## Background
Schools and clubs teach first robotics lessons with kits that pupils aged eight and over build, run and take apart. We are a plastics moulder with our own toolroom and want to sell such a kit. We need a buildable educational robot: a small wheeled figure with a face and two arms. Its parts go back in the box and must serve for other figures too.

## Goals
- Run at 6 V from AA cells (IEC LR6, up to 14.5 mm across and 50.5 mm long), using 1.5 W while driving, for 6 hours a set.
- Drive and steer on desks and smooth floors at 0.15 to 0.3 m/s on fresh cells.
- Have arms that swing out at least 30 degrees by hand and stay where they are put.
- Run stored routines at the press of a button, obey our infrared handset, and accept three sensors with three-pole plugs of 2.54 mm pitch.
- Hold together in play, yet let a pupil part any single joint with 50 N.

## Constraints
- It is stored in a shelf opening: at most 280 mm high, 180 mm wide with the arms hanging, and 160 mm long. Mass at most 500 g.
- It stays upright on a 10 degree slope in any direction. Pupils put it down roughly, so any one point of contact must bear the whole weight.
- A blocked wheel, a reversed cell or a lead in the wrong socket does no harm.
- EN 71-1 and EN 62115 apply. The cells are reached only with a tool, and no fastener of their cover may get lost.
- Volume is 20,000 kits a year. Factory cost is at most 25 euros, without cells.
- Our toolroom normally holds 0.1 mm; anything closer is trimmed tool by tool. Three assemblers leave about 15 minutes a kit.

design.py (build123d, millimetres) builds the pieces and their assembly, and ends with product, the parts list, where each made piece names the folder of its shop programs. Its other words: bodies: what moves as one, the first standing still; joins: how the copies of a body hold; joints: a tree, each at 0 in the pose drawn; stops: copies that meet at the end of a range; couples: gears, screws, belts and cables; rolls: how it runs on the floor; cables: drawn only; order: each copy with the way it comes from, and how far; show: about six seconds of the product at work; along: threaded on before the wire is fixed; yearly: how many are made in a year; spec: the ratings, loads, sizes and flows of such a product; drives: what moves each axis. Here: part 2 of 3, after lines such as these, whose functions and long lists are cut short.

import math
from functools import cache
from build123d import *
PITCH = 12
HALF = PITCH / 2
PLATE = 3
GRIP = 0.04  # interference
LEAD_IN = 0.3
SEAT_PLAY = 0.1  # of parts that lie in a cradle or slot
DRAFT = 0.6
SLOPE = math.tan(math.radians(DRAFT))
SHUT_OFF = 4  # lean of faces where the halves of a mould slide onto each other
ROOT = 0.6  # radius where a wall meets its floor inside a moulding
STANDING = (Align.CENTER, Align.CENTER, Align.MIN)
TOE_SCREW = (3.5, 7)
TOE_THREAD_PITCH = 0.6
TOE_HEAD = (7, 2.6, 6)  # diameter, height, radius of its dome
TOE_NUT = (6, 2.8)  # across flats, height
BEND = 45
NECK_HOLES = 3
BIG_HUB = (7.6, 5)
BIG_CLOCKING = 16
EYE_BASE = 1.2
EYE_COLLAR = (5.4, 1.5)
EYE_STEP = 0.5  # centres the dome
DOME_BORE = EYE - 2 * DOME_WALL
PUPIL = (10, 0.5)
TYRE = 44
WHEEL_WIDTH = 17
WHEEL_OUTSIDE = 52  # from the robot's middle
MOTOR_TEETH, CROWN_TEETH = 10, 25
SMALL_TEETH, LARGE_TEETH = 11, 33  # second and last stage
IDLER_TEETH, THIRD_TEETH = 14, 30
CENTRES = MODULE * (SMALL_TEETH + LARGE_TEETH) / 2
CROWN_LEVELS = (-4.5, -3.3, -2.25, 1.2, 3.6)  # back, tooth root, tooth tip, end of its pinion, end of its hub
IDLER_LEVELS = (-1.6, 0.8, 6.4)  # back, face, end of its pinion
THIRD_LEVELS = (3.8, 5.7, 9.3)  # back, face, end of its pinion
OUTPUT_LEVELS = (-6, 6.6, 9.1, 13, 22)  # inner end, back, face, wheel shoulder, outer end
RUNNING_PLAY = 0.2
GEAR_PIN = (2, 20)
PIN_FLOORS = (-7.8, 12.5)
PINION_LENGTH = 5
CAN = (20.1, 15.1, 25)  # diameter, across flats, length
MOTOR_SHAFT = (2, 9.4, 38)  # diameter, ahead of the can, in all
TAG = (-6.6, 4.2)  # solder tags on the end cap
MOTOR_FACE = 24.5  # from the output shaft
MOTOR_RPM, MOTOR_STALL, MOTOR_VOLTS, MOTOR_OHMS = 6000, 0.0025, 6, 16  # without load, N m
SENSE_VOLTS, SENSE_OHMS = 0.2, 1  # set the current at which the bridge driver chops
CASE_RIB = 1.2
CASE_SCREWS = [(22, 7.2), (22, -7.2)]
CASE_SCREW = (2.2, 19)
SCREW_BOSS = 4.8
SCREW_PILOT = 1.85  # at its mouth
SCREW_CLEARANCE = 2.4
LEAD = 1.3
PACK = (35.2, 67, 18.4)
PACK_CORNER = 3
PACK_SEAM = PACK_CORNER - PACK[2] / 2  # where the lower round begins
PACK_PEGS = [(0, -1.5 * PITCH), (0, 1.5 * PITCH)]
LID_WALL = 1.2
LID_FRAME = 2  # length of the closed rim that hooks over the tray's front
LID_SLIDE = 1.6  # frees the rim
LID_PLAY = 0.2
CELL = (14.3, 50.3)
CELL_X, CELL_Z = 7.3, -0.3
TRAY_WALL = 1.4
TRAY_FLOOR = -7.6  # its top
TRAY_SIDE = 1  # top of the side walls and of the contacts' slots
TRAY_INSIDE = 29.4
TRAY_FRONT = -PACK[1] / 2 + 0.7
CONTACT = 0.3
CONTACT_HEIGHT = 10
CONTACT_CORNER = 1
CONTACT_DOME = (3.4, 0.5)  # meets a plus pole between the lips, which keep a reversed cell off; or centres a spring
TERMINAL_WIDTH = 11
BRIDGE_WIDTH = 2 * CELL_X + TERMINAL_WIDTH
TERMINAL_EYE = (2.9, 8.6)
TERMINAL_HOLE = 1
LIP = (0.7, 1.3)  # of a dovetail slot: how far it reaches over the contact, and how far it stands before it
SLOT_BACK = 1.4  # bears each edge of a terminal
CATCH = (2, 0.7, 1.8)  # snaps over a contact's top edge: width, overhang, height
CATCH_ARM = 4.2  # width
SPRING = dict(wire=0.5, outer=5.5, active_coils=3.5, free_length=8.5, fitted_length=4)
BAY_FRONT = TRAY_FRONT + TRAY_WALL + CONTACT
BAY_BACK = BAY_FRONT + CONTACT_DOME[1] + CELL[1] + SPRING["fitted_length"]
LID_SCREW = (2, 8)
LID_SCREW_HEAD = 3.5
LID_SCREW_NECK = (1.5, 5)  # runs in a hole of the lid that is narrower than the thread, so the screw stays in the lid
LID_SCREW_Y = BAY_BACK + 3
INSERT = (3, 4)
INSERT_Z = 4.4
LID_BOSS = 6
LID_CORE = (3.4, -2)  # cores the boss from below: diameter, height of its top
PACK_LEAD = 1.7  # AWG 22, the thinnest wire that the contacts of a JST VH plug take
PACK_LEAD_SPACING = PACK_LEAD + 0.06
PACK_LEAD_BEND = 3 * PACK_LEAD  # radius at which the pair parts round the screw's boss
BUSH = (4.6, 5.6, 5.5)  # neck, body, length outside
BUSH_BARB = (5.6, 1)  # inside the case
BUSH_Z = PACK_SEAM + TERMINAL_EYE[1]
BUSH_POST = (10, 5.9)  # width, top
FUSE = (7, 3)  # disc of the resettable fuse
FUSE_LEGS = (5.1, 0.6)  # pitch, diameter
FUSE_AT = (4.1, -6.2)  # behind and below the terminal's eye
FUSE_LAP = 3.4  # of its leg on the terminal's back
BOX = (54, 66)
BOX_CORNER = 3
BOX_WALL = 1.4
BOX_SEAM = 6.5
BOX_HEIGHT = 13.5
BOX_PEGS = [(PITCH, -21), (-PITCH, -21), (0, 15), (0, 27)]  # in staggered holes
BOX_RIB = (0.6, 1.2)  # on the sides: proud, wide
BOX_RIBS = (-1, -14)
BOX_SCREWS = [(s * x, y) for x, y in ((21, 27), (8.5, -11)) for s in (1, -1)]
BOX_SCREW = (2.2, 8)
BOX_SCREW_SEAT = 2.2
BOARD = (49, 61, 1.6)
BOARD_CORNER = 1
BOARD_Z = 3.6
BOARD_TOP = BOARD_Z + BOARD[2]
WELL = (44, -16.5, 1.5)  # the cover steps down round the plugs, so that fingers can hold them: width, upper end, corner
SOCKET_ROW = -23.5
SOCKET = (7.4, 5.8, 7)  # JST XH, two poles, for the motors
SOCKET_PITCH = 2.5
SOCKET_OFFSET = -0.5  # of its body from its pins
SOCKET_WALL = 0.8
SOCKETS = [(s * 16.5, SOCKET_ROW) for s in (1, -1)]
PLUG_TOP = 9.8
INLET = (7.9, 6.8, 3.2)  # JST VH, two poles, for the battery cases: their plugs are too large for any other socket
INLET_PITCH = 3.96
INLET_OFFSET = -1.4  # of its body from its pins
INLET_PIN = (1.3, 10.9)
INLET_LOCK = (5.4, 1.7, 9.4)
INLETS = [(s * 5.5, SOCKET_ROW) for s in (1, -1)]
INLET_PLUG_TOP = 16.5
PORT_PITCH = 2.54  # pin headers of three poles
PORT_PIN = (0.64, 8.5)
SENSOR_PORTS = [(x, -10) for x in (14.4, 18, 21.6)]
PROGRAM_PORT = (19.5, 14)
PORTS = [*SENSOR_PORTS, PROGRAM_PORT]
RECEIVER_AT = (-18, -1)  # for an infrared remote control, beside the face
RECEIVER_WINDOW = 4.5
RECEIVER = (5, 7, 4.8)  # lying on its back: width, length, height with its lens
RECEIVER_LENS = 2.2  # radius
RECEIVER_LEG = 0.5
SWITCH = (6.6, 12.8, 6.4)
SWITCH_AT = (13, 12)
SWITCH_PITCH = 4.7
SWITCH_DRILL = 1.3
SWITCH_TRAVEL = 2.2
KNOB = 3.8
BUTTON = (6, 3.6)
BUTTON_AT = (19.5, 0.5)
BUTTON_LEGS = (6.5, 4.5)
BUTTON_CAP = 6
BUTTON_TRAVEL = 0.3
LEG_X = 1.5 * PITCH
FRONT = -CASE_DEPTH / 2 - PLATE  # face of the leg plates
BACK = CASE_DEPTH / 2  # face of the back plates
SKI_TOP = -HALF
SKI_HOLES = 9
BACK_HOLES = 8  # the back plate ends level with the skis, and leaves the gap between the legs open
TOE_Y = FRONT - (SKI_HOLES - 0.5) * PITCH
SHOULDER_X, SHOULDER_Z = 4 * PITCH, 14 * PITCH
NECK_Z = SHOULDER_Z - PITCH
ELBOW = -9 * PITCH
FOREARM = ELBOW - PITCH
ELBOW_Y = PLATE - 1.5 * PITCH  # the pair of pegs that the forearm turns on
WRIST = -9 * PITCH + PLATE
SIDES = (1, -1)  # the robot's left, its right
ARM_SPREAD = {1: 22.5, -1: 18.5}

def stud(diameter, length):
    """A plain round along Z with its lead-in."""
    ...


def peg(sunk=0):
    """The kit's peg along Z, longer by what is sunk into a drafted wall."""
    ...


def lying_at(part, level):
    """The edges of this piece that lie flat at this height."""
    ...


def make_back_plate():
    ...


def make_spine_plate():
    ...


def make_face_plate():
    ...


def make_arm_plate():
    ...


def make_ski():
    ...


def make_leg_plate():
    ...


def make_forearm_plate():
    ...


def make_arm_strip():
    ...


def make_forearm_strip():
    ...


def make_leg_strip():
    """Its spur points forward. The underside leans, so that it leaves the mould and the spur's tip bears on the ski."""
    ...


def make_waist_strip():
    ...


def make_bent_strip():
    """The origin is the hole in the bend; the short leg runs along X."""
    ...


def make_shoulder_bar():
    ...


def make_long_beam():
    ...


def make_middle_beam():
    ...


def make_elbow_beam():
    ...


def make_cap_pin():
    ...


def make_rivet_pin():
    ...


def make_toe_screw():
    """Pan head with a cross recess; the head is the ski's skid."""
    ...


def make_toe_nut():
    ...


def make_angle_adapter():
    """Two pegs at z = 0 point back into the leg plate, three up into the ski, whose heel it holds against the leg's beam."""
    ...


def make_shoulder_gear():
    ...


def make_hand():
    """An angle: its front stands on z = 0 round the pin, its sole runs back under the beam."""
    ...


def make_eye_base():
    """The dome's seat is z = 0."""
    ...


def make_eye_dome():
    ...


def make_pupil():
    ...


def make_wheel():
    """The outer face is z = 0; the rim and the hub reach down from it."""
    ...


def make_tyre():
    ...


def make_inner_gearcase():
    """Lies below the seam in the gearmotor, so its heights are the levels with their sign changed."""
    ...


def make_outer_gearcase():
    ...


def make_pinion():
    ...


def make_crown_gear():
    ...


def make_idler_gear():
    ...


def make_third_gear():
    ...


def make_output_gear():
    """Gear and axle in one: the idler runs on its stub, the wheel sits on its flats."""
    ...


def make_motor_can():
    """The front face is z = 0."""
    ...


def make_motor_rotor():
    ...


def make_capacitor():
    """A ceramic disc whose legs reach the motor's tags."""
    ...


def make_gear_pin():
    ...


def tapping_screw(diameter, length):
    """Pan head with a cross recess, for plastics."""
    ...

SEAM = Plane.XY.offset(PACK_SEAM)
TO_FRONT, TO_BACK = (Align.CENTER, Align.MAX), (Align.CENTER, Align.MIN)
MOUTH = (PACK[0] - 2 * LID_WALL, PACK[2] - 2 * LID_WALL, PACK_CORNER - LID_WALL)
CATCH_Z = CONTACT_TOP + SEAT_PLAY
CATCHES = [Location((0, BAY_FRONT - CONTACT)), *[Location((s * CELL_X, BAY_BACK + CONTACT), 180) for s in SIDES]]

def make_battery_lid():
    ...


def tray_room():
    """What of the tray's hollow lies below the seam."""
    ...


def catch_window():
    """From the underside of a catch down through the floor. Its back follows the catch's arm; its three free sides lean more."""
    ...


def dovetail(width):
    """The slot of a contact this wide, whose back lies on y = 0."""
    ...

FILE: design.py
def make_battery_tray():
    """Only its front shows. Each contact slides down a dovetail slot, until a catch springs over its top edge."""
    width, length, height = PACK
    floor, outside, gap = Plane.XY.offset(TRAY_FLOOR), TRAY_INSIDE + 2 * TRAY_WALL, TERMINAL_WIDTH - 2 * SLOT_BACK
    first_lip, last_lip, slot_back = BAY_FRONT + LIP[1], BAY_BACK - LIP[1], BAY_BACK + CONTACT + TRAY_WALL
    with BuildPart() as front:
        with BuildSketch(SEAM):
            with Locations((0, TRAY_FRONT)):
                Rectangle(MOUTH[0] - 2 * LID_PLAY, TRAY_WALL, align=TO_BACK)
        extrude(amount=MOUTH[1] / 2 - LID_PLAY - PACK_SEAM, taper=DRAFT)
        with BuildSketch(SEAM):
            with Locations((0, TRAY_FRONT)):
                Rectangle(MOUTH[0] - 2 * LID_PLAY, first_lip - TRAY_FRONT, align=TO_BACK)
        extrude(amount=SEAT_PLAY - MOUTH[2])
        edges = front.edges().filter_by(Axis.Y).group_by(Axis.Z)
        fillet(edges[0] + edges[-1], MOUTH[2] - LID_PLAY)
    with BuildPart() as catch:
        with BuildSketch(Plane.YZ):
            Polygon((-CONTACT, CATCH_Z), (CATCH[1], CATCH_Z), (CATCH[1], CATCH_Z + CONTACT), (-CONTACT, CATCH_Z + CATCH[2]), align=None)
        extrude(amount=CATCH[0] / 2, both=True)
    with BuildPart() as part:
        with BuildSketch(SEAM):
            with Locations((0, length / 2)):
                Rectangle(width, length - LID_FRAME - LID_PLAY, align=TO_FRONT)
            fillet(vertices().group_by(Axis.Y)[-1], PACK_CORNER)
        extrude(amount=-PACK_CORNER)
        fillet(part.edges().group_by(Axis.Z)[0].sort_by(Axis.Y)[1:], PACK_CORNER - SEAT_PLAY)
        add(front.part)
        add(tray_room(), mode=Mode.SUBTRACT)
        with BuildSketch(floor):  # sills under the terminals' slots
            with Locations((0, last_lip)):
                Rectangle(TRAY_INSIDE, slot_back - last_lip, align=TO_BACK)
                with GridLocations(2 * CELL_X, 0, 2, 1):
                    Rectangle(gap, slot_back - last_lip, align=TO_BACK, mode=Mode.SUBTRACT)
        extrude(amount=PACK_SEAM - TRAY_FLOOR)
        with BuildSketch(SEAM):  # side walls, lips and slots
            with Locations((0, TRAY_FRONT + TRAY_WALL / 2)):
                Rectangle(outside, slot_back - TRAY_FRONT - TRAY_WALL / 2, align=TO_BACK)
            with Locations((0, first_lip)):
                Rectangle(TRAY_INSIDE, last_lip - first_lip, align=TO_BACK, mode=Mode.SUBTRACT)
            with Locations(CATCHES[0]):
                add(dovetail(BRIDGE_WIDTH), mode=Mode.SUBTRACT)
                Rectangle(BRIDGE_WIDTH, TRAY_WALL, align=TO_FRONT, mode=Mode.SUBTRACT)
            with Locations(*CATCHES[1:]):
                add(dovetail(TERMINAL_WIDTH), mode=Mode.SUBTRACT)
                Rectangle(gap, 4 * TRAY_WALL, mode=Mode.SUBTRACT)
        extrude(amount=TRAY_SIDE - PACK_SEAM, taper=DRAFT)
        with BuildSketch(floor):
            with Locations(*CATCHES[1:]):
                Rectangle(CATCH_ARM, TRAY_WALL, align=TO_FRONT)
        extrude(amount=CATCH_Z + CATCH[2] - TRAY_FLOOR, taper=DRAFT)
        with Locations(*CATCHES):
            add(catch.part)
            add(catch_window(), mode=Mode.SUBTRACT)
        with BuildSketch(floor):
            with Locations((0, LID_SCREW_Y)):
                Circle(LID_BOSS / 2)
        extrude(amount=INSERT_Z - TRAY_FLOOR, taper=DRAFT)
        with BuildSketch(floor):
            with Locations((0, LID_SCREW_Y)):
                Rectangle(LID_WALL, length / 2 - TRAY_WALL / 2 - LID_SCREW_Y, align=TO_BACK)
        extrude(amount=BUSH_Z - BUSH[1] / 2 - TRAY_FLOOR, taper=DRAFT)
        rise = BUSH_POST[1] - PACK_SEAM
        with BuildSketch(SEAM):
            with Locations((0, (length - TRAY_WALL) / 2)):
                Rectangle(BUSH_POST[0], TRAY_WALL)
        with BuildSketch(SEAM.offset(rise)):
            with Locations((0, (length - TRAY_WALL) / 2)):
                Rectangle(BUSH_POST[0] - 2 * rise * math.tan(math.radians(SHUT_OFF)), TRAY_WALL - 2 * rise * SLOPE)
        loft(ruled=True)
        with Locations(Plane((0, length / 2, BUSH_Z), z_dir=(0, 1, 0))):
            Hole(BUSH[0] / 2, TRAY_WALL)
        with Locations((0, LID_SCREW_Y, INSERT_Z)):
            Hole(INSERT[0] / 2, INSERT[1] + 1)
        with BuildSketch(Plane((0, LID_SCREW_Y, -height / 2))):
            Circle(LID_CORE[0] / 2)
        extrude(amount=LID_CORE[1] + height / 2, taper=DRAFT, mode=Mode.SUBTRACT)
        with Locations(*[Plane((x, y, -height / 2), z_dir=(0, 0, -1)) for x, y in PACK_PEGS]):
            add(peg())
    return part.part


TERMINAL_DOMES = [(0, CELL_Z - PACK_SEAM)]
BRIDGE_DOMES = [(s * CELL_X, CELL_Z - PACK_SEAM) for s in SIDES]
TERMINAL_EYES = [(-TERMINAL_EYE[0], TERMINAL_EYE[1])]


def contact(width, domes, eyes=()):
    """A blank that stands on its lower edge, with domes embossed toward +Z."""
    top, rise = CONTACT_DOME[0] / 2, CONTACT_DOME[1]
    with BuildPart() as part:
        with BuildSketch():
            RectangleRounded(width, CONTACT_HEIGHT, CONTACT_CORNER, align=TO_BACK)
            for eye in eyes:
                with Locations(eye):
                    Circle(TERMINAL_HOLE / 2, mode=Mode.SUBTRACT)
        extrude(amount=CONTACT)
        for level, mode in ((CONTACT, Mode.ADD), (0, Mode.SUBTRACT)):
            with Locations(*[(x, y, level) for x, y in domes]):
                Cone(top + rise, top, rise, align=STANDING, mode=mode)
    return part.part


def make_bridge_contact():
    """Joins the two cells in series."""
    return contact(BRIDGE_WIDTH, BRIDGE_DOMES)


def make_terminal():
    """The black lead or the fuse is soldered into its eye."""
    return contact(TERMINAL_WIDTH, TERMINAL_DOMES, TERMINAL_EYES)


def make_cell_fuse():
    """The origin is the tip of the leg that is bent into the terminal's eye; the red lead is soldered to the other."""
    (pitch, wire), (back, down) = FUSE_LEGS, FUSE_AT
    with BuildPart() as part:
        with BuildSketch(Plane((pitch / 2, back, down), z_dir=(0, 1, 0))):
            Circle(FUSE[0] / 2)
        extrude(amount=FUSE[1] / 2, both=True)
        fillet(part.edges().filter_by(GeomType.CIRCLE), 0.7)
        with BuildSketch(Plane((pitch, back, down))):
            Circle(wire / 2)
        extrude(amount=-down)
        with BuildLine(Plane.YZ) as leg:
            lap = CONTACT + wire / 2
            FilletPolyline((0, 0), (lap, 0), (lap, -FUSE_LAP), (back, -FUSE_LAP), (back, down), radius=0.4)
        with BuildSketch(Plane.XZ):
            Circle(wire / 2)
        sweep(path=leg.line)
    return part.part


def make_contact_spring():
    with BuildPart() as part:
        with BuildSketch():
            Circle(SPRING["outer"] / 2)
            Circle(SPRING["outer"] / 2 - SPRING["wire"], mode=Mode.SUBTRACT)
        extrude(amount=SPRING["fitted_length"])
    return part.part


def make_cell():
    with BuildPart() as part:
        Cylinder(CELL[0] / 2, CELL[1] - 1.2, align=STANDING)
        fillet(part.edges().filter_by(GeomType.CIRCLE), 0.5)
        Cylinder(2.55, CELL[1], align=STANDING)
    return part.part


def make_lid_screw():
    (diameter, length), (neck, reach), head = LID_SCREW, LID_SCREW_NECK, LID_SCREW_HEAD
    with BuildPart() as part:
        with BuildSketch(Plane.XZ):
            Polygon((0, -length), (diameter / 2 - 0.2, -length), (diameter / 2, 0.2 - length), (diameter / 2, -reach), (neck / 2, -reach),
                    (neck / 2, (neck - head) / 2), (head / 2, 0), (0, 0), align=None)
        revolve(axis=Axis.Z)
        with BuildSketch():
            Rectangle(diameter, diameter / 4)
            Rectangle(diameter / 4, diameter)
        extrude(amount=-0.6, mode=Mode.SUBTRACT)
    return part.part


def make_lid_insert():
    with BuildPart() as part:
        with BuildSketch():
            Circle(INSERT[0] / 2)
            Circle(LID_SCREW[0] / 2, mode=Mode.SUBTRACT)
        extrude(amount=-INSERT[1])
    return part.part


def make_lead_bush():
    """It comes moulded round its pair of leads, so that a pull ends at its barb. Its inner mouth flares, where they part."""
    neck, body, length = BUSH
    inside = PACK_LEAD_BEND - PACK_LEAD / 2
    with BuildPart() as part:
        with BuildSketch():
            Circle(body / 2)
        extrude(amount=length, taper=3)
        with BuildSketch():
            Circle(neck / 2 + 0.05)
        extrude(amount=-TRAY_WALL)
        with BuildSketch(Plane.XY.offset(-TRAY_WALL)):
            Circle(BUSH_BARB[0] / 2)
        extrude(amount=-BUSH_BARB[1], taper=30)
        with BuildSketch():
            SlotCenterToCenter(PACK_LEAD_SPACING, PACK_LEAD)
        extrude(amount=length, mode=Mode.SUBTRACT)
        for depth in (0, TRAY_WALL, TRAY_WALL + BUSH_BARB[1]):
            with BuildSketch(Plane.XY.offset(-depth)):
                SlotCenterToCenter(PACK_LEAD_SPACING + 2 * (inside - math.sqrt(inside ** 2 - depth ** 2)), PACK_LEAD)
        loft(ruled=True, mode=Mode.SUBTRACT)
    return part.part


# Controller

def box_section(inset, level):
    with BuildSketch(Plane.XY.offset(level)) as section:
        RectangleRounded(BOX[0] - 2 * inset, BOX[1] - 2 * inset, BOX_CORNER - inset)
    return section.sketch


def box_room(level):
    """The hollow of the controller from its seam to this level."""
    with BuildPart() as part:
        extrude(box_section(BOX_WALL, BOX_SEAM), level - BOX_SEAM, taper=DRAFT)
        fillet(lying_at(part, level), ROOT)
    return part.part


def box_shell(level, edge):
    """The outside of a half, from the seam to this level, with the ribs on its sides."""
    rise = level - BOX_SEAM
    with BuildPart() as part:
        extrude(box_section(0, BOX_SEAM), rise, taper=DRAFT)
        fillet(part.edges().group_by(Axis.Z)[-1 if rise > 0 else 0], edge)
        with BuildSketch(Plane.XY.offset(BOX_SEAM)):
            with Locations(*[(s * BOX[0] / 2, y) for s in SIDES for y in BOX_RIBS]):
                Rectangle(2 * BOX_RIB[0], BOX_RIB[1])
        extrude(amount=rise - math.copysign(edge, rise), taper=DRAFT)
    return part.part


def make_controller_base():
    with BuildPart() as part:
        add(box_shell(0, 1))
        add(box_room(BOX_WALL), mode=Mode.SUBTRACT)
        with BuildSketch(Plane.XY.offset(BOX_WALL)):
            with Locations(*BOX_SCREWS):
                Circle(SCREW_BOSS / 2 + 1.1)
            with Locations((0, SOCKET_ROW - 4)):
                Rectangle(WELL[0], CASE_RIB)  # bears the board under the sockets
            with Locations((BUTTON_AT[0], BUTTON_AT[1] + 6), (SENSOR_PORTS[1][0], SENSOR_PORTS[1][1] - 6)):
                Rectangle(8, CASE_RIB)  # and under the button and the ports
        extrude(amount=BOARD_Z - BOX_WALL, taper=DRAFT)
        with Locations(*[Plane((x, y, 0), z_dir=(0, 0, -1)) for x, y in BOX_SCREWS]):
            CounterBoreHole(SCREW_CLEARANCE / 2, SCREW_BOSS / 2, BOX_SCREW_SEAT, BOARD_Z)
        with Locations(*[Plane((x, y, 0), z_dir=(0, 0, -1)) for x, y in BOX_PEGS]):
            add(peg())
    return part.part


def plug_well(wall):
    """The step in the cover's lower end, grown by this wall."""
    width, end, corner = WELL
    with BuildPart() as part:
        with BuildSketch(Plane((0, end + wall, BOX_SEAM + BOX_WALL - wall))):
            RectangleRounded(width + 2 * wall, BOX[1] / 2, corner + wall, align=TO_FRONT)
        extrude(amount=BOX_HEIGHT, taper=-DRAFT)
    return part.part


def cover_room():
    with BuildPart() as part:
        add(box_room(BOX_HEIGHT - BOX_WALL))
        add(plug_well(BOX_WALL), mode=Mode.SUBTRACT)
    return part.part


def make_controller_cover():
    roof = BOX_HEIGHT - BOX_WALL
    with BuildPart() as part:
        add(box_shell(BOX_HEIGHT, 1.5))
        add(plug_well(0), mode=Mode.SUBTRACT)
        add(cover_room(), mode=Mode.SUBTRACT)
        with BuildSketch(Plane.XY.offset(roof)):
            with Locations(*BOX_SCREWS):
                Circle(SCREW_BOSS / 2)
        extrude(amount=BOARD_TOP - roof, taper=DRAFT)
        with BuildSketch(Plane.XY.offset(BOARD_TOP)):
            with Locations(*BOX_SCREWS):
                Circle(SCREW_PILOT / 2 + 0.05)
        extrude(amount=roof - BOARD_TOP, taper=DRAFT, mode=Mode.SUBTRACT)
        with BuildSketch(Plane.XY.offset(BOX_SEAM)):
            with Locations(*SOCKETS), Locations((0, SOCKET_OFFSET)):
                RectangleRounded(SOCKET[0] + 1, SOCKET[1] + 1, 0.5)
            with Locations(*INLETS), Locations((0, INLET_OFFSET + INLET_LOCK[1] / 2)):
                RectangleRounded(INLET[0] + 1, INLET[1] + INLET_LOCK[1] + 1, 0.5)
        extrude(amount=BOX_WALL, mode=Mode.SUBTRACT)
        with BuildSketch(Plane.XY.offset(roof)):
            with Locations(SENSOR_PORTS[1]):
                RectangleRounded(SENSOR_PORTS[2][0] - SENSOR_PORTS[0][0] + PORT_PITCH + 1, 3 * PORT_PITCH + 1, 0.5)
            with Locations(PROGRAM_PORT):
                RectangleRounded(PORT_PITCH + 1, 3 * PORT_PITCH + 1, 0.5)
            with Locations(SWITCH_AT):
                RectangleRounded(KNOB + 1, KNOB + SWITCH_TRAVEL + 1, 0.5)
            with Locations(BUTTON_AT):
                Circle(BUTTON_CAP / 2 + 0.4)
            with Locations(RECEIVER_AT):
                Circle(RECEIVER_WINDOW / 2)
        extrude(amount=BOX_WALL, mode=Mode.SUBTRACT)
    return part.part


SOCKET_LEGS = [(s * SOCKET_PITCH / 2, 0) for s in SIDES]
INLET_LEGS = [(s * INLET_PITCH / 2, 0) for s in SIDES]
PORT_LEGS = [(0, k * PORT_PITCH) for k in (-1, 0, 1)]
RECEIVER_LEGS = [(k * PORT_PITCH, RECEIVER[1] / 2 + 1.5) for k in (-1, 0, 1)]
SWITCH_LEGS = [(0, k * SWITCH_PITCH) for k in (-1, 0, 1)]
BUTTON_FEET = [(s * BUTTON_LEGS[0] / 2, t * BUTTON_LEGS[1] / 2) for s in SIDES for t in SIDES]
LEG_LENGTH = BOARD[2] + 1


def make_board():
    leaded = ((SOCKETS, SOCKET_LEGS, 1), (INLETS, INLET_LEGS, 1.7), (PORTS, PORT_LEGS, 1), ([RECEIVER_AT], RECEIVER_LEGS, 1), ([SWITCH_AT], SWITCH_LEGS, SWITCH_DRILL), ([BUTTON_AT], BUTTON_FEET, 1.1))
    with BuildPart() as part:
        with BuildSketch():
            RectangleRounded(BOARD[0], BOARD[1], BOARD_CORNER)
            with Locations(*BOX_SCREWS):
                Circle(SCREW_CLEARANCE / 2, mode=Mode.SUBTRACT)
            for places, legs, drill in leaded:
                with Locations(*places), Locations(*legs):
                    Circle(drill / 2, mode=Mode.SUBTRACT)
        extrude(amount=BOARD[2])
    return part.part


def plug_section(play, level):
    """The plug's body and the two ribs that key it."""
    with BuildSketch(Plane.XY.offset(level)) as section:
        with Locations((0, SOCKET_OFFSET)):
            Rectangle(SOCKET[0] - 2 * SOCKET_WALL - play, SOCKET[1] - 2 * SOCKET_WALL - play)
        with Locations(*[(s * 1.9, SOCKET_OFFSET - SOCKET[1] / 2) for s in SIDES]):
            Rectangle(1 - play, 2, align=(Align.CENTER, Align.MIN))
    return section.sketch


def make_socket():
    with BuildPart() as part:
        with Locations((0, SOCKET_OFFSET)):
            Box(*SOCKET, align=STANDING)
        extrude(plug_section(0, 2), SOCKET[2], mode=Mode.SUBTRACT)
        with BuildSketch(Plane.XY.offset(-LEG_LENGTH)):
            with Locations(*SOCKET_LEGS):
                Circle(0.35)
        extrude(amount=LEG_LENGTH + SOCKET[2] - 1)
    return part.part


def make_plug():
    with BuildPart() as part:
        extrude(plug_section(-0.04, 2), PLUG_TOP - 3)
        with BuildSketch(Plane((0, SOCKET_OFFSET, PLUG_TOP - 1))):
            Rectangle(SOCKET[0], SOCKET[1] - 1)
        extrude(amount=1)
        for level, radius in ((0, 0.35), (SOCKET[2] - 1, LEAD / 2 + 0.1)):
            with BuildSketch(Plane.XY.offset(level)):
                with Locations(*SOCKET_LEGS):
                    Circle(radius)
            extrude(amount=PLUG_TOP, mode=Mode.SUBTRACT)
    return part.part


def make_battery_socket():
    """Two bare pins on a foot, and the wall that keys and latches the plug."""
    with BuildPart() as part:
        with Locations((0, INLET_OFFSET)):
            Box(*INLET, align=STANDING)
        with Locations((0, INLET_OFFSET + (INLET[1] + INLET_LOCK[1]) / 2)):
            Box(*INLET_LOCK, align=STANDING)
        with Locations(*[(x, y, -LEG_LENGTH) for x, y in INLET_LEGS]):
            add(stud(INLET_PIN[0], LEG_LENGTH + INLET_PIN[1]))
    return part.part


def make_battery_plug():
    with BuildPart() as part:
        with BuildSketch(Plane((0, INLET_OFFSET, INLET[2]))):
            Rectangle(INLET[0], INLET[1] - RUNNING_PLAY)
        extrude(amount=INLET_PLUG_TOP - INLET[2])
        with Locations((0, INLET_OFFSET + INLET[1] / 2, INLET_LOCK[2] + RUNNING_PLAY)):
            Box(INLET_LOCK[0], 2 * INLET_LOCK[1], HALF, align=STANDING)  # its latch
        for level, diameter in ((0, INLET_PIN[0] - GRIP), (INLET_PIN[1] + 1, PACK_LEAD + RUNNING_PLAY)):
            with BuildSketch(Plane.XY.offset(level)):
                with Locations(*INLET_LEGS):
                    Circle(diameter / 2)
            extrude(amount=INLET_PLUG_TOP, mode=Mode.SUBTRACT)
    return part.part


def make_port():
    with BuildPart() as part:
        Box(PORT_PITCH, 3 * PORT_PITCH, PORT_PITCH, align=STANDING)
        with BuildSketch(Plane.XY.offset(-LEG_LENGTH)):
            with Locations(*PORT_LEGS):
                Rectangle(PORT_PIN[0], PORT_PIN[0])
        extrude(amount=LEG_LENGTH + PORT_PIN[1])
    return part.part


def make_receiver():
    """Its lens looks out of the window; its legs are bent down into the board."""
    width, length, height = RECEIVER
    with BuildPart() as part:
        Box(width, length, height - RECEIVER_LENS, align=STANDING)
        with Locations((0, 0, height - RECEIVER_LENS)):
            Sphere(RECEIVER_LENS)
        with BuildSketch(Plane.XY.offset(RECEIVER_LEG)):
            with Locations(*RECEIVER_LEGS):
                Rectangle(RECEIVER_LEG, 2, align=TO_FRONT)
        extrude(amount=RECEIVER_LEG)
        with BuildSketch(Plane.XY.offset(-LEG_LENGTH)):
            with Locations(*RECEIVER_LEGS):
                Rectangle(RECEIVER_LEG, RECEIVER_LEG)
        extrude(amount=LEG_LENGTH + 2 * RECEIVER_LEG)
    return part.part


def make_switch_body():
    with BuildPart() as part:
        Box(*SWITCH, align=STANDING)
        with BuildSketch(Plane.XY.offset(SWITCH[2] / 2)):
            Rectangle(KNOB + 0.1, KNOB + SWITCH_TRAVEL)
        extrude(amount=SWITCH[2], mode=Mode.SUBTRACT)
        with BuildSketch():
            with Locations(*SWITCH_LEGS):
                Circle(0.5)
        extrude(amount=-LEG_LENGTH)
    return part.part


def make_switch_knob():
    with BuildPart() as part:
        with BuildSketch(Plane.XY.offset(SWITCH[2] / 2)):
            Rectangle(KNOB, KNOB)
        extrude(amount=SWITCH[2] / 2 + 4.5)
        chamfer(part.edges().group_by(Axis.Z)[-1], LEAD_IN)
    return part.part


def make_button_body():
    with BuildPart() as part:
        Box(BUTTON[0], *BUTTON, align=STANDING)
        with BuildSketch(Plane.XY.offset(1)):
            Circle(1.8)
        extrude(amount=BUTTON[1], mode=Mode.SUBTRACT)
        with BuildSketch(Plane.XY.offset(1)):
            with Locations(*BUTTON_FEET):
                Circle(0.4)
        extrude(amount=-LEG_LENGTH - 1)
    return part.part


def make_button_plunger():
    with BuildPart() as part:
        with BuildSketch(Plane.XY.offset(1 + BUTTON_TRAVEL)):
            Circle(1.75)
        extrude(amount=BUTTON[1])
        with BuildSketch(part.faces().sort_by(Axis.Z)[-1]):
            Circle(BUTTON_CAP / 2)
        extrude(amount=4.5)
        fillet(part.edges().sort_by(Axis.Z)[-1], 0.8)
    return part.part


# Where everything stands. The figure leans forward until the domed heads of its toe screws meet the floor.
TOE = (TOE_Y, SKI_TOP - PLATE - TOE_HEAD[1] + TOE_HEAD[2])  # the centre of a dome
LEAN = math.degrees(math.asin((TYRE / 2 - TOE_HEAD[2]) / math.hypot(*TOE)) - math.atan(TOE[1] / TOE[0]))
ROBOT = Pos(0, 0, TYRE / 2) * Rot(LEAN, 0, 0)
UPRIGHT = Rot(90, 0, 0)  # a plate's Z faces forward
FORWARD = Rot(0, 0, 90)  # a beam runs front to back


def facing(x, y, z, direction):
    """A place whose Z points in this direction."""
    return Plane((x, y, z), z_dir=direction).location


def handed(s):
    """Turns a plate so that its axle hole lies toward the robot's middle."""
    return Rot(0, 0, 90 - 90 * s)


GEARBOX = {s: ROBOT * Plane((s * LEG_X, 0, 0), (0, 0, 1), (s, 0, 0)).location for s in SIDES}
MOTOR = {s: GEARBOX[s] * Plane((MOTOR_FACE, 0, 0), (0, 0, 1), (-1, 0, 0)).location for s in SIDES}
WHEEL = {s: GEARBOX[s] * Pos(0, 0, WHEEL_OUTSIDE - LEG_X) for s in SIDES}
BATTERY = {s: ROBOT * Pos(s * 2 * PITCH, FRONT - 5 * PITCH, SKI_TOP + PACK[2] / 2) for s in SIDES}
SPRING_SEATS = [facing(t * CELL_X, y, CELL_Z, (0, -t, 0)) for t, y in zip(SIDES, (BAY_BACK, BAY_FRONT))]
FUSE_EYE = Pos(-CELL_X - TERMINAL_EYE[0], BAY_BACK, BUSH_Z)
ARM = {s: ROBOT * Pos(s * SHOULDER_X, BACK - PITCH - PLATE, SHOULDER_Z) * Rot(0, -s * ARM_SPREAD[s], 0) for s in SIDES}
CONTROLLER = ROBOT * Pos(-HALF, BACK, 5.5 * PITCH + BOX[1] / 2) * UPRIGHT
SPLICE = ROBOT * Pos(0, BACK + PLATE + HALF, 8 * PITCH) * Rot(0, 90, 0)  # joins back plate and spine plate
ON_BOARD = CONTROLLER * Pos(0, 0, BOARD_TOP)
BEND_Y = BACK - (NECK_HOLES + 0.5) * PITCH
FACE = ROBOT * Pos(0, BEND_Y, NECK_Z) * Rot(BEND, 0, 0) * Pos(0, -PITCH, 0)  # the upper cross beam; Z is square to the face
FACE_BEAMS = (0, -3 * PITCH)
EYES = [FACE * Pos(s * PITCH, -PITCH, HALF + PLATE + EYE_COLLAR[1] + EYE_BASE) for s in SIDES]
SIDEWAYS = Plane.YZ.location  # a plate's X runs backward, its Z to the robot's left

if __name__ == "__main__":
    arm_plate, ski, leg_plate, forearm_plate = make_arm_plate(), make_ski(), make_leg_plate(), make_forearm_plate()
    arm_strip, forearm_strip, leg_strip, bent_strip = make_arm_strip(), make_forearm_strip(), make_leg_strip(), make_bent_strip()
    long_beam, middle_beam, elbow_beam = make_long_beam(), make_middle_beam(), make_elbow_beam()
    cap_pin, rivet_pin, angle_adapter = make_cap_pin(), make_rivet_pin(), make_angle_adapter()
    toe_screw, toe_nut = make_toe_screw(), make_toe_nut()
    shoulder_gear, hand = make_shoulder_gear(), make_hand()
    eye_base, eye_dome, pupil, wheel, tyre = make_eye_base(), make_eye_dome(), make_pupil(), make_wheel(), make_tyre()
    inner_gearcase, outer_gearcase, gear_pin = make_inner_gearcase(), make_outer_gearcase(), make_gear_pin()
    pinion, crown_gear, idler_gear = make_pinion(), make_crown_gear(), make_idler_gear()
    third_gear, output_gear = make_third_gear(), make_output_gear()
    motor_can, motor_rotor, capacitor = make_motor_can(), make_motor_rotor(), make_capacitor()
    case_screw, box_screw, lid_screw = tapping_screw(*CASE_SCREW), tapping_screw(*BOX_SCREW), make_lid_screw()
    lid, tray, bridge, terminal = make_battery_lid(), make_battery_tray(), make_bridge_contact(), make_terminal()
    spring, cell, cell_fuse, lid_insert, lead_bush = make_contact_spring(), make_cell(), make_cell_fuse(), make_lid_insert(), make_lead_bush()
    socket, plug, battery_socket, battery_plug, port = make_socket(), make_plug(), make_battery_socket(), make_battery_plug(), make_port()
    assembly = Compound(children=[
        ROBOT * Pos(0, BACK + PLATE / 2, SKI_TOP + BACK_HOLES * HALF) * UPRIGHT * make_back_plate(),  # Back plate-1
        ROBOT * Pos(0, BACK + PLATE / 2, 11 * PITCH) * UPRIGHT * make_spine_plate(),  # Spine plate-1
        *[ROBOT * Pos(s * LEG_X, FRONT + PLATE / 2, 2 * PITCH) * UPRIGHT * handed(s) * leg_plate for s in SIDES],  # Leg plate
        *[ROBOT * Pos(s * PITCH, FRONT - HALF, 2 * PITCH) * Rot(0, 90, 0) * long_beam for s in SIDES],  # Long beam
        *[ROBOT * Pos(s * PITCH, FRONT - PITCH - PLATE / 2, 2 * PITCH) * UPRIGHT * leg_strip for s in SIDES],  # Leg strip
        *[ROBOT * Pos(s * LEG_X, FRONT - SKI_HOLES * HALF, SKI_TOP - PLATE / 2) * handed(s) * ski for s in SIDES],  # Ski
        *[ROBOT * facing(s * PITCH, FRONT - HALF, SKI_TOP - PLATE, (0, 0, -1)) * rivet_pin for s in SIDES],  # Rivet pin
        *[ROBOT * Pos(s * LEG_X, FRONT, SKI_TOP - 2 * PLATE) * angle_adapter for s in SIDES],  # Angle adapter
        *[ROBOT * facing(s * PITCH, TOE_Y, SKI_TOP - PLATE, (0, 0, -1)) * toe_screw for s in SIDES],  # Toe screw
        *[ROBOT * Pos(s * PITCH, TOE_Y, SKI_TOP) * toe_nut for s in SIDES],  # Toe nut
        ROBOT * Pos(0, BACK - HALF, 5 * PITCH) * middle_beam,  # Middle beam-1
        ROBOT * Pos(0, BACK - PITCH - PLATE / 2, 5 * PITCH) * UPRIGHT * Rot(0, 0, -90) * make_waist_strip(),  # Waist strip-1
        ROBOT * Pos(0, BACK - HALF, SHOULDER_Z) * make_shoulder_bar(),  # Shoulder bar-1
        *[ROBOT * Pos(s * PITCH, BACK - 1.5 * PITCH, NECK_Z) * FORWARD * middle_beam for s in SIDES],  # Middle beam
        *[ROBOT * facing(s * PITCH, BACK + PLATE, NECK_Z, (0, 1, 0)) * rivet_pin for s in SIDES],  # Rivet pin
        *[ROBOT * Pos(s * (1.5 * PITCH + PLATE / 2), BEND_Y, NECK_Z) * SIDEWAYS * bent_strip for s in SIDES],  # Bent strip
        *[FACE * Pos(0, y, 0) * Rot(90, 0, 0) * middle_beam for y in FACE_BEAMS],  # Middle beam
        *[FACE * facing(s * (1.5 * PITCH + PLATE), y, 0, (s, 0, 0)) * rivet_pin for s in SIDES for y in FACE_BEAMS],  # Rivet pin
        FACE * Pos(0, 0, HALF + PLATE / 2) * make_face_plate(),  # Face plate-1
        *[eye * eye_base for eye in EYES],  # Eye base
        *[eye * Pos(0, (PUPIL[0] - DOME_BORE) / 2, EYE_STEP) * pupil for eye in EYES],  # Pupil
        *[eye * eye_dome for eye in EYES],  # Eye dome
        *[ARM[s] * Pos(s * HALF, PLATE / 2, -3 * PITCH) * UPRIGHT * handed(s) * arm_plate for s in SIDES],  # Arm plate
        *[ARM[s] * Pos(0, PITCH + 1.5 * PLATE, -4 * PITCH) * UPRIGHT * arm_strip for s in SIDES],  # Arm strip
        *[ARM[s] * Pos(s * PITCH, -BIG_HUB[1] / 2, 3 * PITCH) * UPRIGHT * Rot(0, 0, -BIG_CLOCKING) * shoulder_gear for s in SIDES],  # Shoulder gear
        *[ARM[s] * Pos(s * PITCH, -BIG_HUB[1], 3 * PITCH) * UPRIGHT * cap_pin for s in SIDES],  # Cap pin
        *[ARM[s] * Pos(s * HALF, PLATE + HALF, ELBOW) * elbow_beam for s in SIDES],  # Elbow beam
        *[ARM[s] * Pos(0, PLATE - HALF, FOREARM) * FORWARD * middle_beam for s in SIDES],  # Middle beam
        *[ARM[s] * facing(0, PITCH + 2 * PLATE, FOREARM, (0, 1, 0)) * rivet_pin for s in SIDES],  # Rivet pin
        *[ARM[s] * Pos(0, WRIST + 2.5 * PITCH, FOREARM) * FORWARD * long_beam for s in SIDES],  # Long beam
        SPLICE * long_beam,  # Long beam-5
        *[ARM[s] * Pos(s * (HALF + PLATE / 2), WRIST + 4.5 * PITCH, FOREARM) * SIDEWAYS * Rot(0, 0, 90) * forearm_strip for s in SIDES],  # Forearm strip
        *[ARM[s] * Pos(-s * (HALF + PLATE / 2), WRIST + 5.5 * PITCH, FOREARM - HALF) * SIDEWAYS * Rot(0, 0, 90) * forearm_plate for s in SIDES],  # Forearm plate
        *[ARM[s] * Pos(0, WRIST, FOREARM) * UPRIGHT * hand for s in SIDES],  # Hand
        *[ARM[s] * Pos(0, WRIST - PLATE, FOREARM) * UPRIGHT * rivet_pin for s in SIDES],  # Rivet pin
        *[WHEEL[s] * wheel for s in SIDES],  # Wheel
        *[WHEEL[s] * Pos(0, 0, -WHEEL_WIDTH / 2) * tyre for s in SIDES],  # Tyre
        *[GEARBOX[s] * Rot(180, 0, 0) * inner_gearcase for s in SIDES],  # Inner gearcase
        *[GEARBOX[s] * outer_gearcase for s in SIDES],  # Outer gearcase
        *[GEARBOX[s] * facing(x, y, -PITCH, (0, 0, -1)) * case_screw for s in SIDES for x, y in CASE_SCREWS],  # Gearcase screw
        *[GEARBOX[s] * Pos(CENTRES, 0, PIN_FLOORS[0]) * gear_pin for s in SIDES],  # Gear pin
        *[GEARBOX[s] * Pos(CENTRES, 0, 0) * crown_gear for s in SIDES],  # Crown gear
        *[GEARBOX[s] * idler_gear for s in SIDES],  # Idler gear
        *[GEARBOX[s] * Pos(CENTRES, 0, 0) * third_gear for s in SIDES],  # Third gear
        *[GEARBOX[s] * output_gear for s in SIDES],  # Output gear
        *[MOTOR[s] * motor_can for s in SIDES],  # Motor can
        *[MOTOR[s] * motor_rotor for s in SIDES],  # Motor rotor
        *[MOTOR[s] * Pos(0, 0, MOTOR_SHAFT[1] - PINION_LENGTH - LEAD_IN) * pinion for s in SIDES],  # Pinion
        *[MOTOR[s] * Pos(TAG[0] - 0.8, 0, -CAN[2] - 1.1) * capacitor for s in SIDES],  # Motor capacitor
        *[BATTERY[s] * lid for s in SIDES],  # Battery lid
        *[BATTERY[s] * tray for s in SIDES],  # Battery tray
        *[BATTERY[s] * Pos(0, BAY_FRONT - CONTACT, PACK_SEAM) * Rot(0, 0, 180) * UPRIGHT * bridge for s in SIDES],  # Bridge contact
        *[BATTERY[s] * Pos(t * CELL_X, BAY_BACK + CONTACT, PACK_SEAM) * UPRIGHT * terminal for s in SIDES for t in SIDES],  # Terminal
        *[BATTERY[s] * seat * spring for s in SIDES for seat in SPRING_SEATS],  # Contact spring
        *[BATTERY[s] * seat * Pos(0, 0, SPRING["fitted_length"]) * cell for s in SIDES for seat in SPRING_SEATS],  # Cell
        *[BATTERY[s] * FUSE_EYE * cell_fuse for s in SIDES],  # Cell fuse
        *[BATTERY[s] * Pos(0, LID_SCREW_Y, INSERT_Z) * lid_insert for s in SIDES],  # Lid insert
        *[BATTERY[s] * Pos(0, LID_SCREW_Y, PACK[2] / 2) * lid_screw for s in SIDES],  # Lid screw
        *[BATTERY[s] * Pos(0, PACK[1] / 2, BUSH_Z) * Rot(-90, 0, 0) * lead_bush for s in SIDES],  # Lead bush
        CONTROLLER * make_controller_base(),  # Controller base-1
        CONTROLLER * make_controller_cover(),  # Controller cover-1
        CONTROLLER * Pos(0, 0, BOARD_Z) * make_board(),  # Board-1
        *[CONTROLLER * facing(x, y, BOX_SCREW_SEAT, (0, 0, -1)) * box_screw for x, y in BOX_SCREWS],  # Controller screw
        *[ON_BOARD * Pos(x, y) * socket for x, y in SOCKETS],  # Socket
        *[ON_BOARD * Pos(x, y) * plug for x, y in SOCKETS],  # Plug
        *[ON_BOARD * Pos(x, y) * battery_socket for x, y in INLETS],  # Battery socket
        *[ON_BOARD * Pos(x, y) * battery_plug for x, y in INLETS],  # Battery plug
        *[ON_BOARD * Pos(x, y) * port for x, y in PORTS],  # Port
        ON_BOARD * Pos(*RECEIVER_AT) * make_receiver(),  # Infrared receiver-1
        ON_BOARD * Pos(*SWITCH_AT) * make_switch_body(),  # Switch body-1
        ON_BOARD * Pos(*SWITCH_AT) * Pos(0, SWITCH_TRAVEL / 2) * make_switch_knob(),  # Switch knob-1
        ON_BOARD * Pos(*BUTTON_AT) * make_button_body(),  # Button body-1
        ON_BOARD * Pos(*BUTTON_AT) * make_button_plunger(),  # Button plunger-1
    ])


def point(place, x=0, y=0, z=0):
    return list((place * Pos(x, y, z)).position)


def way(place, x, y, z):
    return list(Vector(point(place, x, y, z)) - place.position)


def moulded(name, material, finish, **more):
    return {name: {"folder": name.lower().replace(" ", "_"), "material": material, "finish": finish, **more}}


def copies(name, *numbers):
    return [f"{name}-{n}" for n in numbers]


def put(names, place=ROBOT, direction=(0, 0, 1), travel=12):
    return {"put": [names] if isinstance(names, str) else names, "from": way(place, *direction), "travel": travel}


def lead(diameter, finish, *stations):
    """A wire through stations of (place, point, heading)."""
    return {"d": diameter, "finish": finish, "through": [["figure", point(place, *at), way(place, *Vector(heading).normalized())] for place, at, heading in stations]}


WHITE, DARK, BLUE, BLACK = "#f4ecec plastic", "#4b4850 plastic", "#1e8fd0 plastic", "#1c1a20 plastic"
BROWN_GREY, ORANGE, NATURAL = "#4f4644 plastic", "#f39a3c plastic", "#f2efe4 plastic"
RED_LEAD, BLACK_LEAD = "#d22b35 plastic", "#202024 plastic"
HANDS = {1: "left", -1: "right"}
NUMBER = {1: 1, -1: 2}
AHEAD, BEHIND, BELOW = (0, -1, 0), (0, 1, 0), (0, 0, -1)
STAGE = LARGE_TEETH / SMALL_TEETH
RATIO = STAGE * THIRD_TEETH / IDLER_TEETH * STAGE * CROWN_TEETH / MOTOR_TEETH
RAIL_VOLTS, EFFICIENCY, RUNNING_SHARE = 5.6, 0.6, 0.25  # behind the reverse diode; of four stages; of the stall torque
WHEEL_STALL = MOTOR_STALL * RATIO * EFFICIENCY * RAIL_VOLTS / MOTOR_VOLTS
MOTOR_AMPS = SENSE_VOLTS / SENSE_OHMS  # at most
WHEEL_PEAK = MOTOR_STALL * RATIO * EFFICIENCY * MOTOR_AMPS * MOTOR_OHMS / MOTOR_VOLTS
WHEEL_SPEED = MOTOR_RPM * 360 / 60 / RATIO * RAIL_VOLTS / MOTOR_VOLTS
SHOULDER_RANGE = (-4.3, 39.8)  # from hanging straight: the elbow meets the gearcase, the gear meets the face
ELBOW_RANGE = (-48.8, 95.5)  # up from square: the forearm plate meets the next peg, the hand meets the arm plate
ELBOW_LIFT = 10  # of the arm, before its hand can go right down without touching the floor
MOTOR_NAME = "brushed DC motor, size 130, 6 V 1 W, 6000 rpm"

pieces = {
    **moulded("Back plate", "ABS", DARK), **moulded("Spine plate", "ABS", DARK), **moulded("Face plate", "ABS", DARK),
    **moulded("Arm plate", "ABS", WHITE), **moulded("Ski", "ABS", WHITE), **moulded("Leg plate", "ABS", WHITE),
    **moulded("Forearm plate", "ABS", WHITE), **moulded("Arm strip", "ABS", BLUE), **moulded("Forearm strip", "ABS", BLUE),
    **moulded("Leg strip", "ABS", BLUE), **moulded("Waist strip", "ABS", BLUE), **moulded("Bent strip", "ABS", BLUE),
    **moulded("Shoulder bar", "ABS", BROWN_GREY), **moulded("Long beam", "ABS", BROWN_GREY),
    **moulded("Middle beam", "ABS", BROWN_GREY), **moulded("Elbow beam", "ABS", BROWN_GREY),
    **moulded("Cap pin", "acetal (POM)", BLACK), **moulded("Rivet pin", "acetal (POM)", BLACK), **moulded("Angle adapter", "ABS", BROWN_GREY),
    **moulded("Shoulder gear", "ABS", WHITE), **moulded("Hand", "ABS", ORANGE),
    **moulded("Eye base", "PS", "white plastic"), **moulded("Eye dome", "PS", "clear"),
    "Pupil": {"folder": "pupil", "material": "ABS", "finish": "#4a4a58 plastic"},
    **moulded("Wheel", "ABS", "#ddd6d8 plastic"), **moulded("Tyre", "TPE", "black rubber"),
    **moulded("Inner gearcase", "ABS", DARK), **moulded("Outer gearcase", "ABS", DARK),
    **moulded("Pinion", "acetal (POM)", NATURAL), **moulded("Crown gear", "PA6", NATURAL), **moulded("Idler gear", "acetal (POM)", NATURAL),
    **moulded("Third gear", "PA6", NATURAL), **moulded("Output gear", "acetal (POM)", NATURAL),
    **moulded("Battery lid", "ABS", WHITE), **moulded("Battery tray", "ABS", "#e4dce2 plastic"),
    **moulded("Controller base", "PC", "#34323e plastic"), **moulded("Controller cover", "PC", "#2a2832 clear"),
    "Bridge contact": {"folder": "bridge_contact", "material": "brass C260", "finish": "nickel"},
    "Terminal": {"folder": "terminal", "material": "brass C260", "finish": "nickel"},
    "Contact spring": {"folder": "contact_spring", "material": "spring steel", "finish": "nickel"},
    "Board": {"folder": "board", "material": "FR4", "finish": "#1b1b24 plastic"},
    # Nylon slides on a floor without scratching it, and its thread stays tight by itself.
    "Toe screw": {"bought": "black nylon pan head screw M%g x %g, cross recess" % TOE_SCREW, "material": "PA6", "finish": BLACK, "grams": 0.15,
                  "threads": [{"male": True, "d": TOE_SCREW[0], "pitch": TOE_THREAD_PITCH, "from": [0, 0, 0], "to": [0, 0, -TOE_SCREW[1]]}]},
    "Toe nut": {"bought": f"black nylon hexagon nut M{TOE_SCREW[0]}", "material": "PA6", "finish": BLACK, "grams": 0.07,
                "threads": [{"male": False, "d": TOE_SCREW[0], "pitch": TOE_THREAD_PITCH, "from": [0, 0, 0], "to": [0, 0, TOE_NUT[1]]}]},
    "Gear pin": {"bought": "ISO2338 %gx%g" % GEAR_PIN},
    "Gearcase screw": {"bought": "TAPPING %gx%g" % CASE_SCREW},
    "Controller screw": {"bought": "TAPPING %gx%g" % BOX_SCREW},
    # Its M2 thread cuts its way through the lid once, and then runs in the insert.
    "Lid screw": {"bought": "captive countersunk screw M%g x %g with a waisted shank" % LID_SCREW, "material": "steel", "finish": "nickel", "grams": 0.15,
                  "threads": [{"male": True, "d": LID_SCREW[0], "pitch": 0.4, "from": [0, 0, -LID_SCREW_NECK[1]], "to": [0, 0, -LID_SCREW[1]]}]},
    "Lid insert": {"bought": f"INSERT M{LID_SCREW[0]}x{INSERT[1]}"},

    "Cell fuse": {"bought": "radial resettable PTC fuse, 0.75 A hold, 16 V", "material": "epoxy", "finish": "#d9b23a plastic", "grams": 0.3},
    "Cell": {"bought": "CELL AA", "grams": 23},
    "Motor can": {"bought": MOTOR_NAME, "material": "steel", "finish": "zinc steel", "grams": 12},
    "Motor rotor": {"bought": MOTOR_NAME, "material": "steel", "finish": "steel", "grams": 5},
    "Motor capacitor": {"bought": "ceramic disc capacitor 100 nF 50 V", "material": "ceramic", "finish": "#c98a3a plastic", "grams": 0.1},
    "Lead bush": {"bought": f"rubber strain relief for a {BUSH[0]} mm hole, moulded on a pair of AWG 22 leads", "material": "rubber", "finish": RED_LEAD, "grams": 0.1},
    "Socket": {"bought": "JST XH header B2B-XH-A, 2 poles, 3 A", "material": "PA6", "finish": BLACK, "grams": 0.3},
    "Plug": {"bought": "JST XH plug XHP-2 with crimp contacts, 3 A", "material": "PA6", "finish": BLACK, "grams": 0.2},
    "Battery socket": {"bought": "JST VH header B2P-VH, 2 poles, 10 A", "material": "PA6", "finish": RED_LEAD, "grams": 0.6},
    "Battery plug": {"bought": "JST VH plug VHR-2N with crimp contacts, 10 A", "material": "PA6", "finish": RED_LEAD, "grams": 0.7},
    "Port": {"bought": "pin header 1 x 3, pitch 2.54", "material": "brass", "finish": "nickel", "grams": 0.2},
    "Infrared receiver": {"bought": "infrared receiver TSOP38238, 38 kHz", "material": "epoxy", "finish": BLACK, "grams": 0.3},
    "Switch body": {"bought": "slide switch SS-12D10, 2 A", "material": "steel", "finish": "steel", "grams": 1},
    "Switch knob": {"bought": "slide switch SS-12D10, 2 A", "material": "PA6", "finish": RED_LEAD, "grams": 0.1},
    "Button body": {"bought": "tactile push button 6 x 6 with cap, 50 mA", "material": "PA6", "finish": BLACK, "grams": 0.2},
    "Button plunger": {"bought": "tactile push button 6 x 6 with cap, 50 mA", "material": "PA6", "finish": "#77748a plastic", "grams": 0.1},
}

bodies = {"figure": ["Back plate-1"], "switch knob": ["Switch knob-1"], "button": ["Button plunger-1"]}
joints = [
    {"name": "power switch", "type": "slide", "on": "figure", "moves": "switch knob", "at": point(ON_BOARD, *SWITCH_AT, SWITCH[2]),
     "axis": way(ON_BOARD, 0, 1, 0), "range": [-SWITCH_TRAVEL, 0], "holds_by": ["Switch knob-1", "Switch body-1"]},
    {"name": "mode button", "type": "slide", "on": "figure", "moves": "button", "at": point(ON_BOARD, *BUTTON_AT, BUTTON[1]),
     "axis": way(ON_BOARD, 0, 0, -1), "range": [0, BUTTON_TRAVEL], "holds_by": ["Button plunger-1", "Button body-1"]},
]
pressed = [("Controller base-1", "Back plate-1"), ("Controller base-1", "Spine plate-1"), ("Middle beam-1", "Back plate-1"),
           ("Long beam-5", "Back plate-1"), ("Long beam-5", "Spine plate-1"),
           ("Waist strip-1", "Middle beam-1"), ("Shoulder bar-1", "Spine plate-1"),
           ("Face plate-1", "Middle beam-4"), ("Face plate-1", "Middle beam-5")]
CONNECTORS = copies("Socket", 1, 2) + copies("Battery socket", 1, 2) + copies("Port", 1, 2, 3, 4)
soldered = [(name, "Board-1") for name in CONNECTORS + ["Infrared receiver-1", "Switch body-1", "Button body-1"]]
joins, stops, couples, drives, groups = [], [], [], [], []

for s in SIDES:
    n, side = NUMBER[s], HANDS[s]
    pair = (2 * n - 1, 2 * n)
    bodies |= {
        f"{side} wheel": [f"Wheel-{n}", f"Tyre-{n}", f"Output gear-{n}"],
        f"{side} third gear": [f"Third gear-{n}"], f"{side} idler": [f"Idler gear-{n}"], f"{side} crown": [f"Crown gear-{n}"],
        f"{side} rotor": [f"Motor rotor-{n}", f"Pinion-{n}"],
        f"{side} arm": [f"{name}-{n}" for name in ("Arm plate", "Arm strip", "Shoulder gear", "Cap pin", "Elbow beam")] + [f"Middle beam-{n + 5}", f"Rivet pin-{n + 8}"],
        f"{side} forearm": [f"{name}-{n}" for name in ("Forearm strip", "Forearm plate", "Hand")] + [f"Long beam-{n + 2}", f"Rivet pin-{n + 10}"],
    }
    joints += [{"name": f"{side} {name}", "type": "hinge", "on": "figure", "moves": f"{side} {name}", "at": point(GEARBOX[s], x, 0, z), "axis": [1, 0, 0]}
               for name, x, z in (("wheel", 0, OUTPUT_LEVELS[2]), ("third gear", CENTRES, THIRD_LEVELS[1]), ("idler", 0, IDLER_LEVELS[1]), ("crown", CENTRES, CROWN_LEVELS[1]))]
    joints += [
        {"name": f"{side} rotor", "type": "hinge", "on": "figure", "moves": f"{side} rotor", "at": point(MOTOR[s]), "axis": way(GEARBOX[s], s, 0, 0)},
        {"name": f"{side} shoulder", "type": "hinge", "on": "figure", "moves": f"{side} arm", "at": point(ARM[s], 0, PLATE + HALF), "axis": way(ROBOT, 0, -s, 0),
         "range": [angle - ARM_SPREAD[s] for angle in SHOULDER_RANGE], "holds_by": ["Shoulder bar-1", f"Arm plate-{n}"]},
        {"name": f"{side} elbow", "type": "hinge", "on": f"{side} arm", "moves": f"{side} forearm", "at": point(ARM[s], 0, ELBOW_Y, FOREARM), "axis": way(ARM[s], -1, 0, 0),
         "range": list(ELBOW_RANGE), "after": {f"{side} shoulder": ELBOW_LIFT}, "holds_by": [f"Middle beam-{n + 5}", f"Forearm strip-{n}"]},
    ]
    stops += [{"joint": f"{side} shoulder", "at": angle - ARM_SPREAD[s], "between": two}
              for angle, two in zip(SHOULDER_RANGE, ([f"Middle beam-{n + 5}", f"Outer gearcase-{n}"], [f"Shoulder gear-{n}", "Face plate-1"]))]
    stops += [{"joint": f"{side} elbow", "at": angle, "between": two}
              for angle, two in zip(ELBOW_RANGE, ([f"Forearm plate-{n}", f"Middle beam-{n + 5}"], [f"Hand-{n}", f"Arm plate-{n}"]))]
    couples += [
        {"follows": f"{side} third gear", "drive": f"{side} wheel", "ratio": -STAGE, "between": [f"Third gear-{n}", f"Output gear-{n}"]},
        {"follows": f"{side} idler", "drive": f"{side} third gear", "ratio": -THIRD_TEETH / IDLER_TEETH, "between": [f"Idler gear-{n}", f"Third gear-{n}"]},
        {"follows": f"{side} crown", "drive": f"{side} idler", "ratio": -STAGE, "between": [f"Crown gear-{n}", f"Idler gear-{n}"]},
        {"follows": f"{side} rotor", "drive": f"{side} crown", "ratio": CROWN_TEETH / MOTOR_TEETH, "between": [f"Pinion-{n}", f"Crown gear-{n}"]},
    ]
    drives.append({"joint": f"{side} wheel", "by": [f"Motor can-{n}", f"Motor rotor-{n}"], "brake": False,
                   "rated": round(RUNNING_SHARE * WHEEL_STALL, 3), "peak": round(WHEEL_PEAK, 3), "speed": round(WHEEL_SPEED)})
    pressed += [
        (f"Outer gearcase-{n}", "Back plate-1"), (f"Outer gearcase-{n}", f"Leg plate-{n}"), (f"Long beam-{n}", f"Leg plate-{n}"), (f"Long beam-{n}", f"Leg strip-{n}"),
        (f"Rivet pin-{n}", f"Ski-{n}"), (f"Rivet pin-{n}", f"Long beam-{n}"), (f"Battery tray-{n}", f"Ski-{n}"),
        (f"Angle adapter-{n}", f"Ski-{n}"), (f"Angle adapter-{n}", f"Leg plate-{n}"),
        (f"Rivet pin-{n + 2}", "Spine plate-1"), (f"Rivet pin-{n + 2}", f"Middle beam-{n + 1}"), (f"Bent strip-{n}", f"Middle beam-{n + 1}"),
        *[(f"Rivet pin-{k + 4}", other) for k, cross in zip(pair, (4, 5)) for other in (f"Bent strip-{n}", f"Middle beam-{cross}")],
        (f"Eye base-{n}", "Face plate-1"), (f"Cap pin-{n}", f"Shoulder gear-{n}"), (f"Cap pin-{n}", f"Arm plate-{n}"),
        (f"Elbow beam-{n}", f"Arm plate-{n}"), (f"Elbow beam-{n}", f"Arm strip-{n}"), (f"Rivet pin-{n + 8}", f"Arm strip-{n}"), (f"Rivet pin-{n + 8}", f"Middle beam-{n + 5}"),
        (f"Forearm strip-{n}", f"Long beam-{n + 2}"), (f"Forearm plate-{n}", f"Long beam-{n + 2}"),
        (f"Rivet pin-{n + 10}", f"Hand-{n}"), (f"Rivet pin-{n + 10}", f"Long beam-{n + 2}"),
        (f"Wheel-{n}", f"Output gear-{n}"), (f"Tyre-{n}", f"Wheel-{n}"), (f"Pinion-{n}", f"Motor rotor-{n}"), (f"Gear pin-{n}", f"Inner gearcase-{n}"),
        (f"Lead bush-{n}", f"Battery tray-{n}"), (f"Lid insert-{n}", f"Battery tray-{n}"),
        (f"Plug-{n}", f"Socket-{n}"), (f"Battery plug-{n}", f"Battery socket-{n}"),
    ]
    soldered += [(f"Motor capacitor-{n}", f"Motor can-{n}"), (f"Contact spring-{pair[0]}", f"Terminal-{pair[0]}"), (f"Contact spring-{pair[1]}", f"Bridge contact-{n}"),
                 (f"Cell fuse-{n}", f"Terminal-{pair[1]}")]
    joins += [[name, f"Battery tray-{n}", "snap"] for name in (f"Bridge contact-{n}", *copies("Terminal", *pair))]
    # The dome is welded by ultrasound. The pupil rests as drawn, but is free to wobble inside it
    joins += [[f"Eye dome-{n}", f"Eye base-{n}", "weld"], *[[f"Pupil-{n}", f"{name}-{n}", "rests"] for name in ("Eye base", "Eye dome")]]
    box, case, arm, eye = GEARBOX[s], BATTERY[s], ARM[s], EYES[n - 1]
    groups += [
        {"group": f"{side} motor", "steps": [{"put": [f"Motor can-{n}", f"Motor rotor-{n}"]}, put(f"Pinion-{n}", MOTOR[s]), put(f"Motor capacitor-{n}", MOTOR[s], BELOW)]},
        {"group": f"{side} gearmotor", "steps": [
            {"put": [f"Inner gearcase-{n}"]},
            *[put(name, box, travel=25) for name in (f"Gear pin-{n}", f"Crown gear-{n}", f"@{side} motor", f"Idler gear-{n}", f"Third gear-{n}", f"Output gear-{n}", f"Outer gearcase-{n}")],
            put(copies("Gearcase screw", *pair), box, BELOW, 22)]},
        {"group": f"{side} tyred wheel", "steps": [{"put": [f"Wheel-{n}"]}, put(f"Tyre-{n}", box, travel=18)]},
        {"group": f"{side} bridge", "steps": [{"put": [f"Bridge contact-{n}"]}, put(f"Contact spring-{pair[1]}", case, BEHIND)]},
        {"group": f"{side} minus", "steps": [{"put": [f"Terminal-{pair[0]}"]}, put(f"Contact spring-{pair[0]}", case, AHEAD)]},
        {"group": f"{side} plus", "steps": [{"put": [f"Terminal-{pair[1]}"]}, put(f"Cell fuse-{n}", case, BEHIND)]},
        {"group": f"{side} battery", "steps": [
            {"put": [f"Battery tray-{n}"]}, put(f"Lid insert-{n}", case), put(f"Lead bush-{n}", case, BEHIND),
            *[put(name, case, travel=18) for name in (f"@{side} bridge", f"@{side} minus", f"@{side} plus", *copies("Cell", *pair))],
            {"put": [f"Battery lid-{n}"], "path": [way(case, 0, -LID_SLIDE, 0), way(case, 0, 0, 20)]}, put(f"Lid screw-{n}", case)]},
        {"group": f"{side} leg", "steps": [
            {"put": [f"Long beam-{n}"]}, *[put(f"{name}-{n}", ROBOT, BELOW) for name in ("Ski", "Rivet pin", "Angle adapter", "Toe screw")], put(f"Toe nut-{n}")]},
        {"group": f"{side} eye", "steps": [{"put": [f"Eye base-{n}"]}, put(f"Pupil-{n}", eye), put(f"Eye dome-{n}", eye)]},
        {"group": f"{side} upper arm", "steps": [
            {"put": [f"Arm plate-{n}"]}, put(f"Elbow beam-{n}", arm, BEHIND), put(f"Shoulder gear-{n}", arm, AHEAD), put(f"Cap pin-{n}", arm, AHEAD)]},
        {"group": f"{side} forearm", "steps": [
            {"put": [f"Forearm strip-{n}"]}, put([f"Middle beam-{n + 5}", f"Long beam-{n + 2}"], arm, (-s, 0, 0)), put(f"Forearm plate-{n}", arm, (-s, 0, 0)),
            put(f"Hand-{n}", arm, AHEAD, 20), put(f"Rivet pin-{n + 10}", arm, AHEAD)]},
    ]
joins += [[*two, "press"] for two in pressed] + [[*two, "solder"] for two in soldered]

# The leads are no steps: each is threaded, soldered and fixed by its clamp or bush before its case closes, and gets its plug last
order = groups + [
    {"group": "board", "steps": [
        {"put": ["Board-1"]}, put(CONNECTORS + ["Infrared receiver-1"], CONTROLLER),
        put(["Switch body-1", "Switch knob-1"], CONTROLLER), put(["Button body-1", "Button plunger-1"], CONTROLLER)]},
    {"group": "controller", "steps": [
        {"put": ["Controller base-1"]}, put("@board", CONTROLLER), put("Controller cover-1", CONTROLLER), put(copies("Controller screw", 1, 2, 3, 4), CONTROLLER, BELOW)]},
    {"group": "face", "steps": [{"put": ["Face plate-1"]}, put(copies("Middle beam", 4, 5), FACE, BELOW), put("@left eye", FACE), put("@right eye", FACE)]},
    {"put": ["Back plate-1"]},
    put("Long beam-5", ROBOT, BEHIND),
    *[put(name, ROBOT, AHEAD) for name in ("Spine plate-1", "@left gearmotor", "@right gearmotor", "Middle beam-1", "Waist strip-1", "@controller")],
    *[put(names, ROBOT, AHEAD) for names in (copies("Leg plate", 1, 2), "@left leg", "@right leg", copies("Leg strip", 1, 2))],
    put("@left battery"), put("@right battery"),
    *[put(f"@{HANDS[s]} tyred wheel", GEARBOX[s]) for s in SIDES],
    put(copies("Plug", 1, 2) + copies("Battery plug", 1, 2), CONTROLLER),
    put("Shoulder bar-1", ROBOT, AHEAD), put(copies("Middle beam", 2, 3), ROBOT, AHEAD, 20), put(copies("Rivet pin", 3, 4), ROBOT, BEHIND),
    *[put(f"Bent strip-{NUMBER[s]}", ROBOT, (s, 0, 0)) for s in SIDES],
    put("@face", FACE, travel=20), put(copies("Rivet pin", 5, 6), ROBOT, (1, 0, 0)), put(copies("Rivet pin", 7, 8), ROBOT, (-1, 0, 0)),
    put("@left upper arm", ROBOT, AHEAD), put("@right upper arm", ROBOT, AHEAD), put(copies("Arm strip", 1, 2), ROBOT, BEHIND),
    put("@left forearm", ROBOT, AHEAD, 25), put("@right forearm", ROBOT, AHEAD, 25), put(copies("Rivet pin", 9, 10), ROBOT, BEHIND),
]
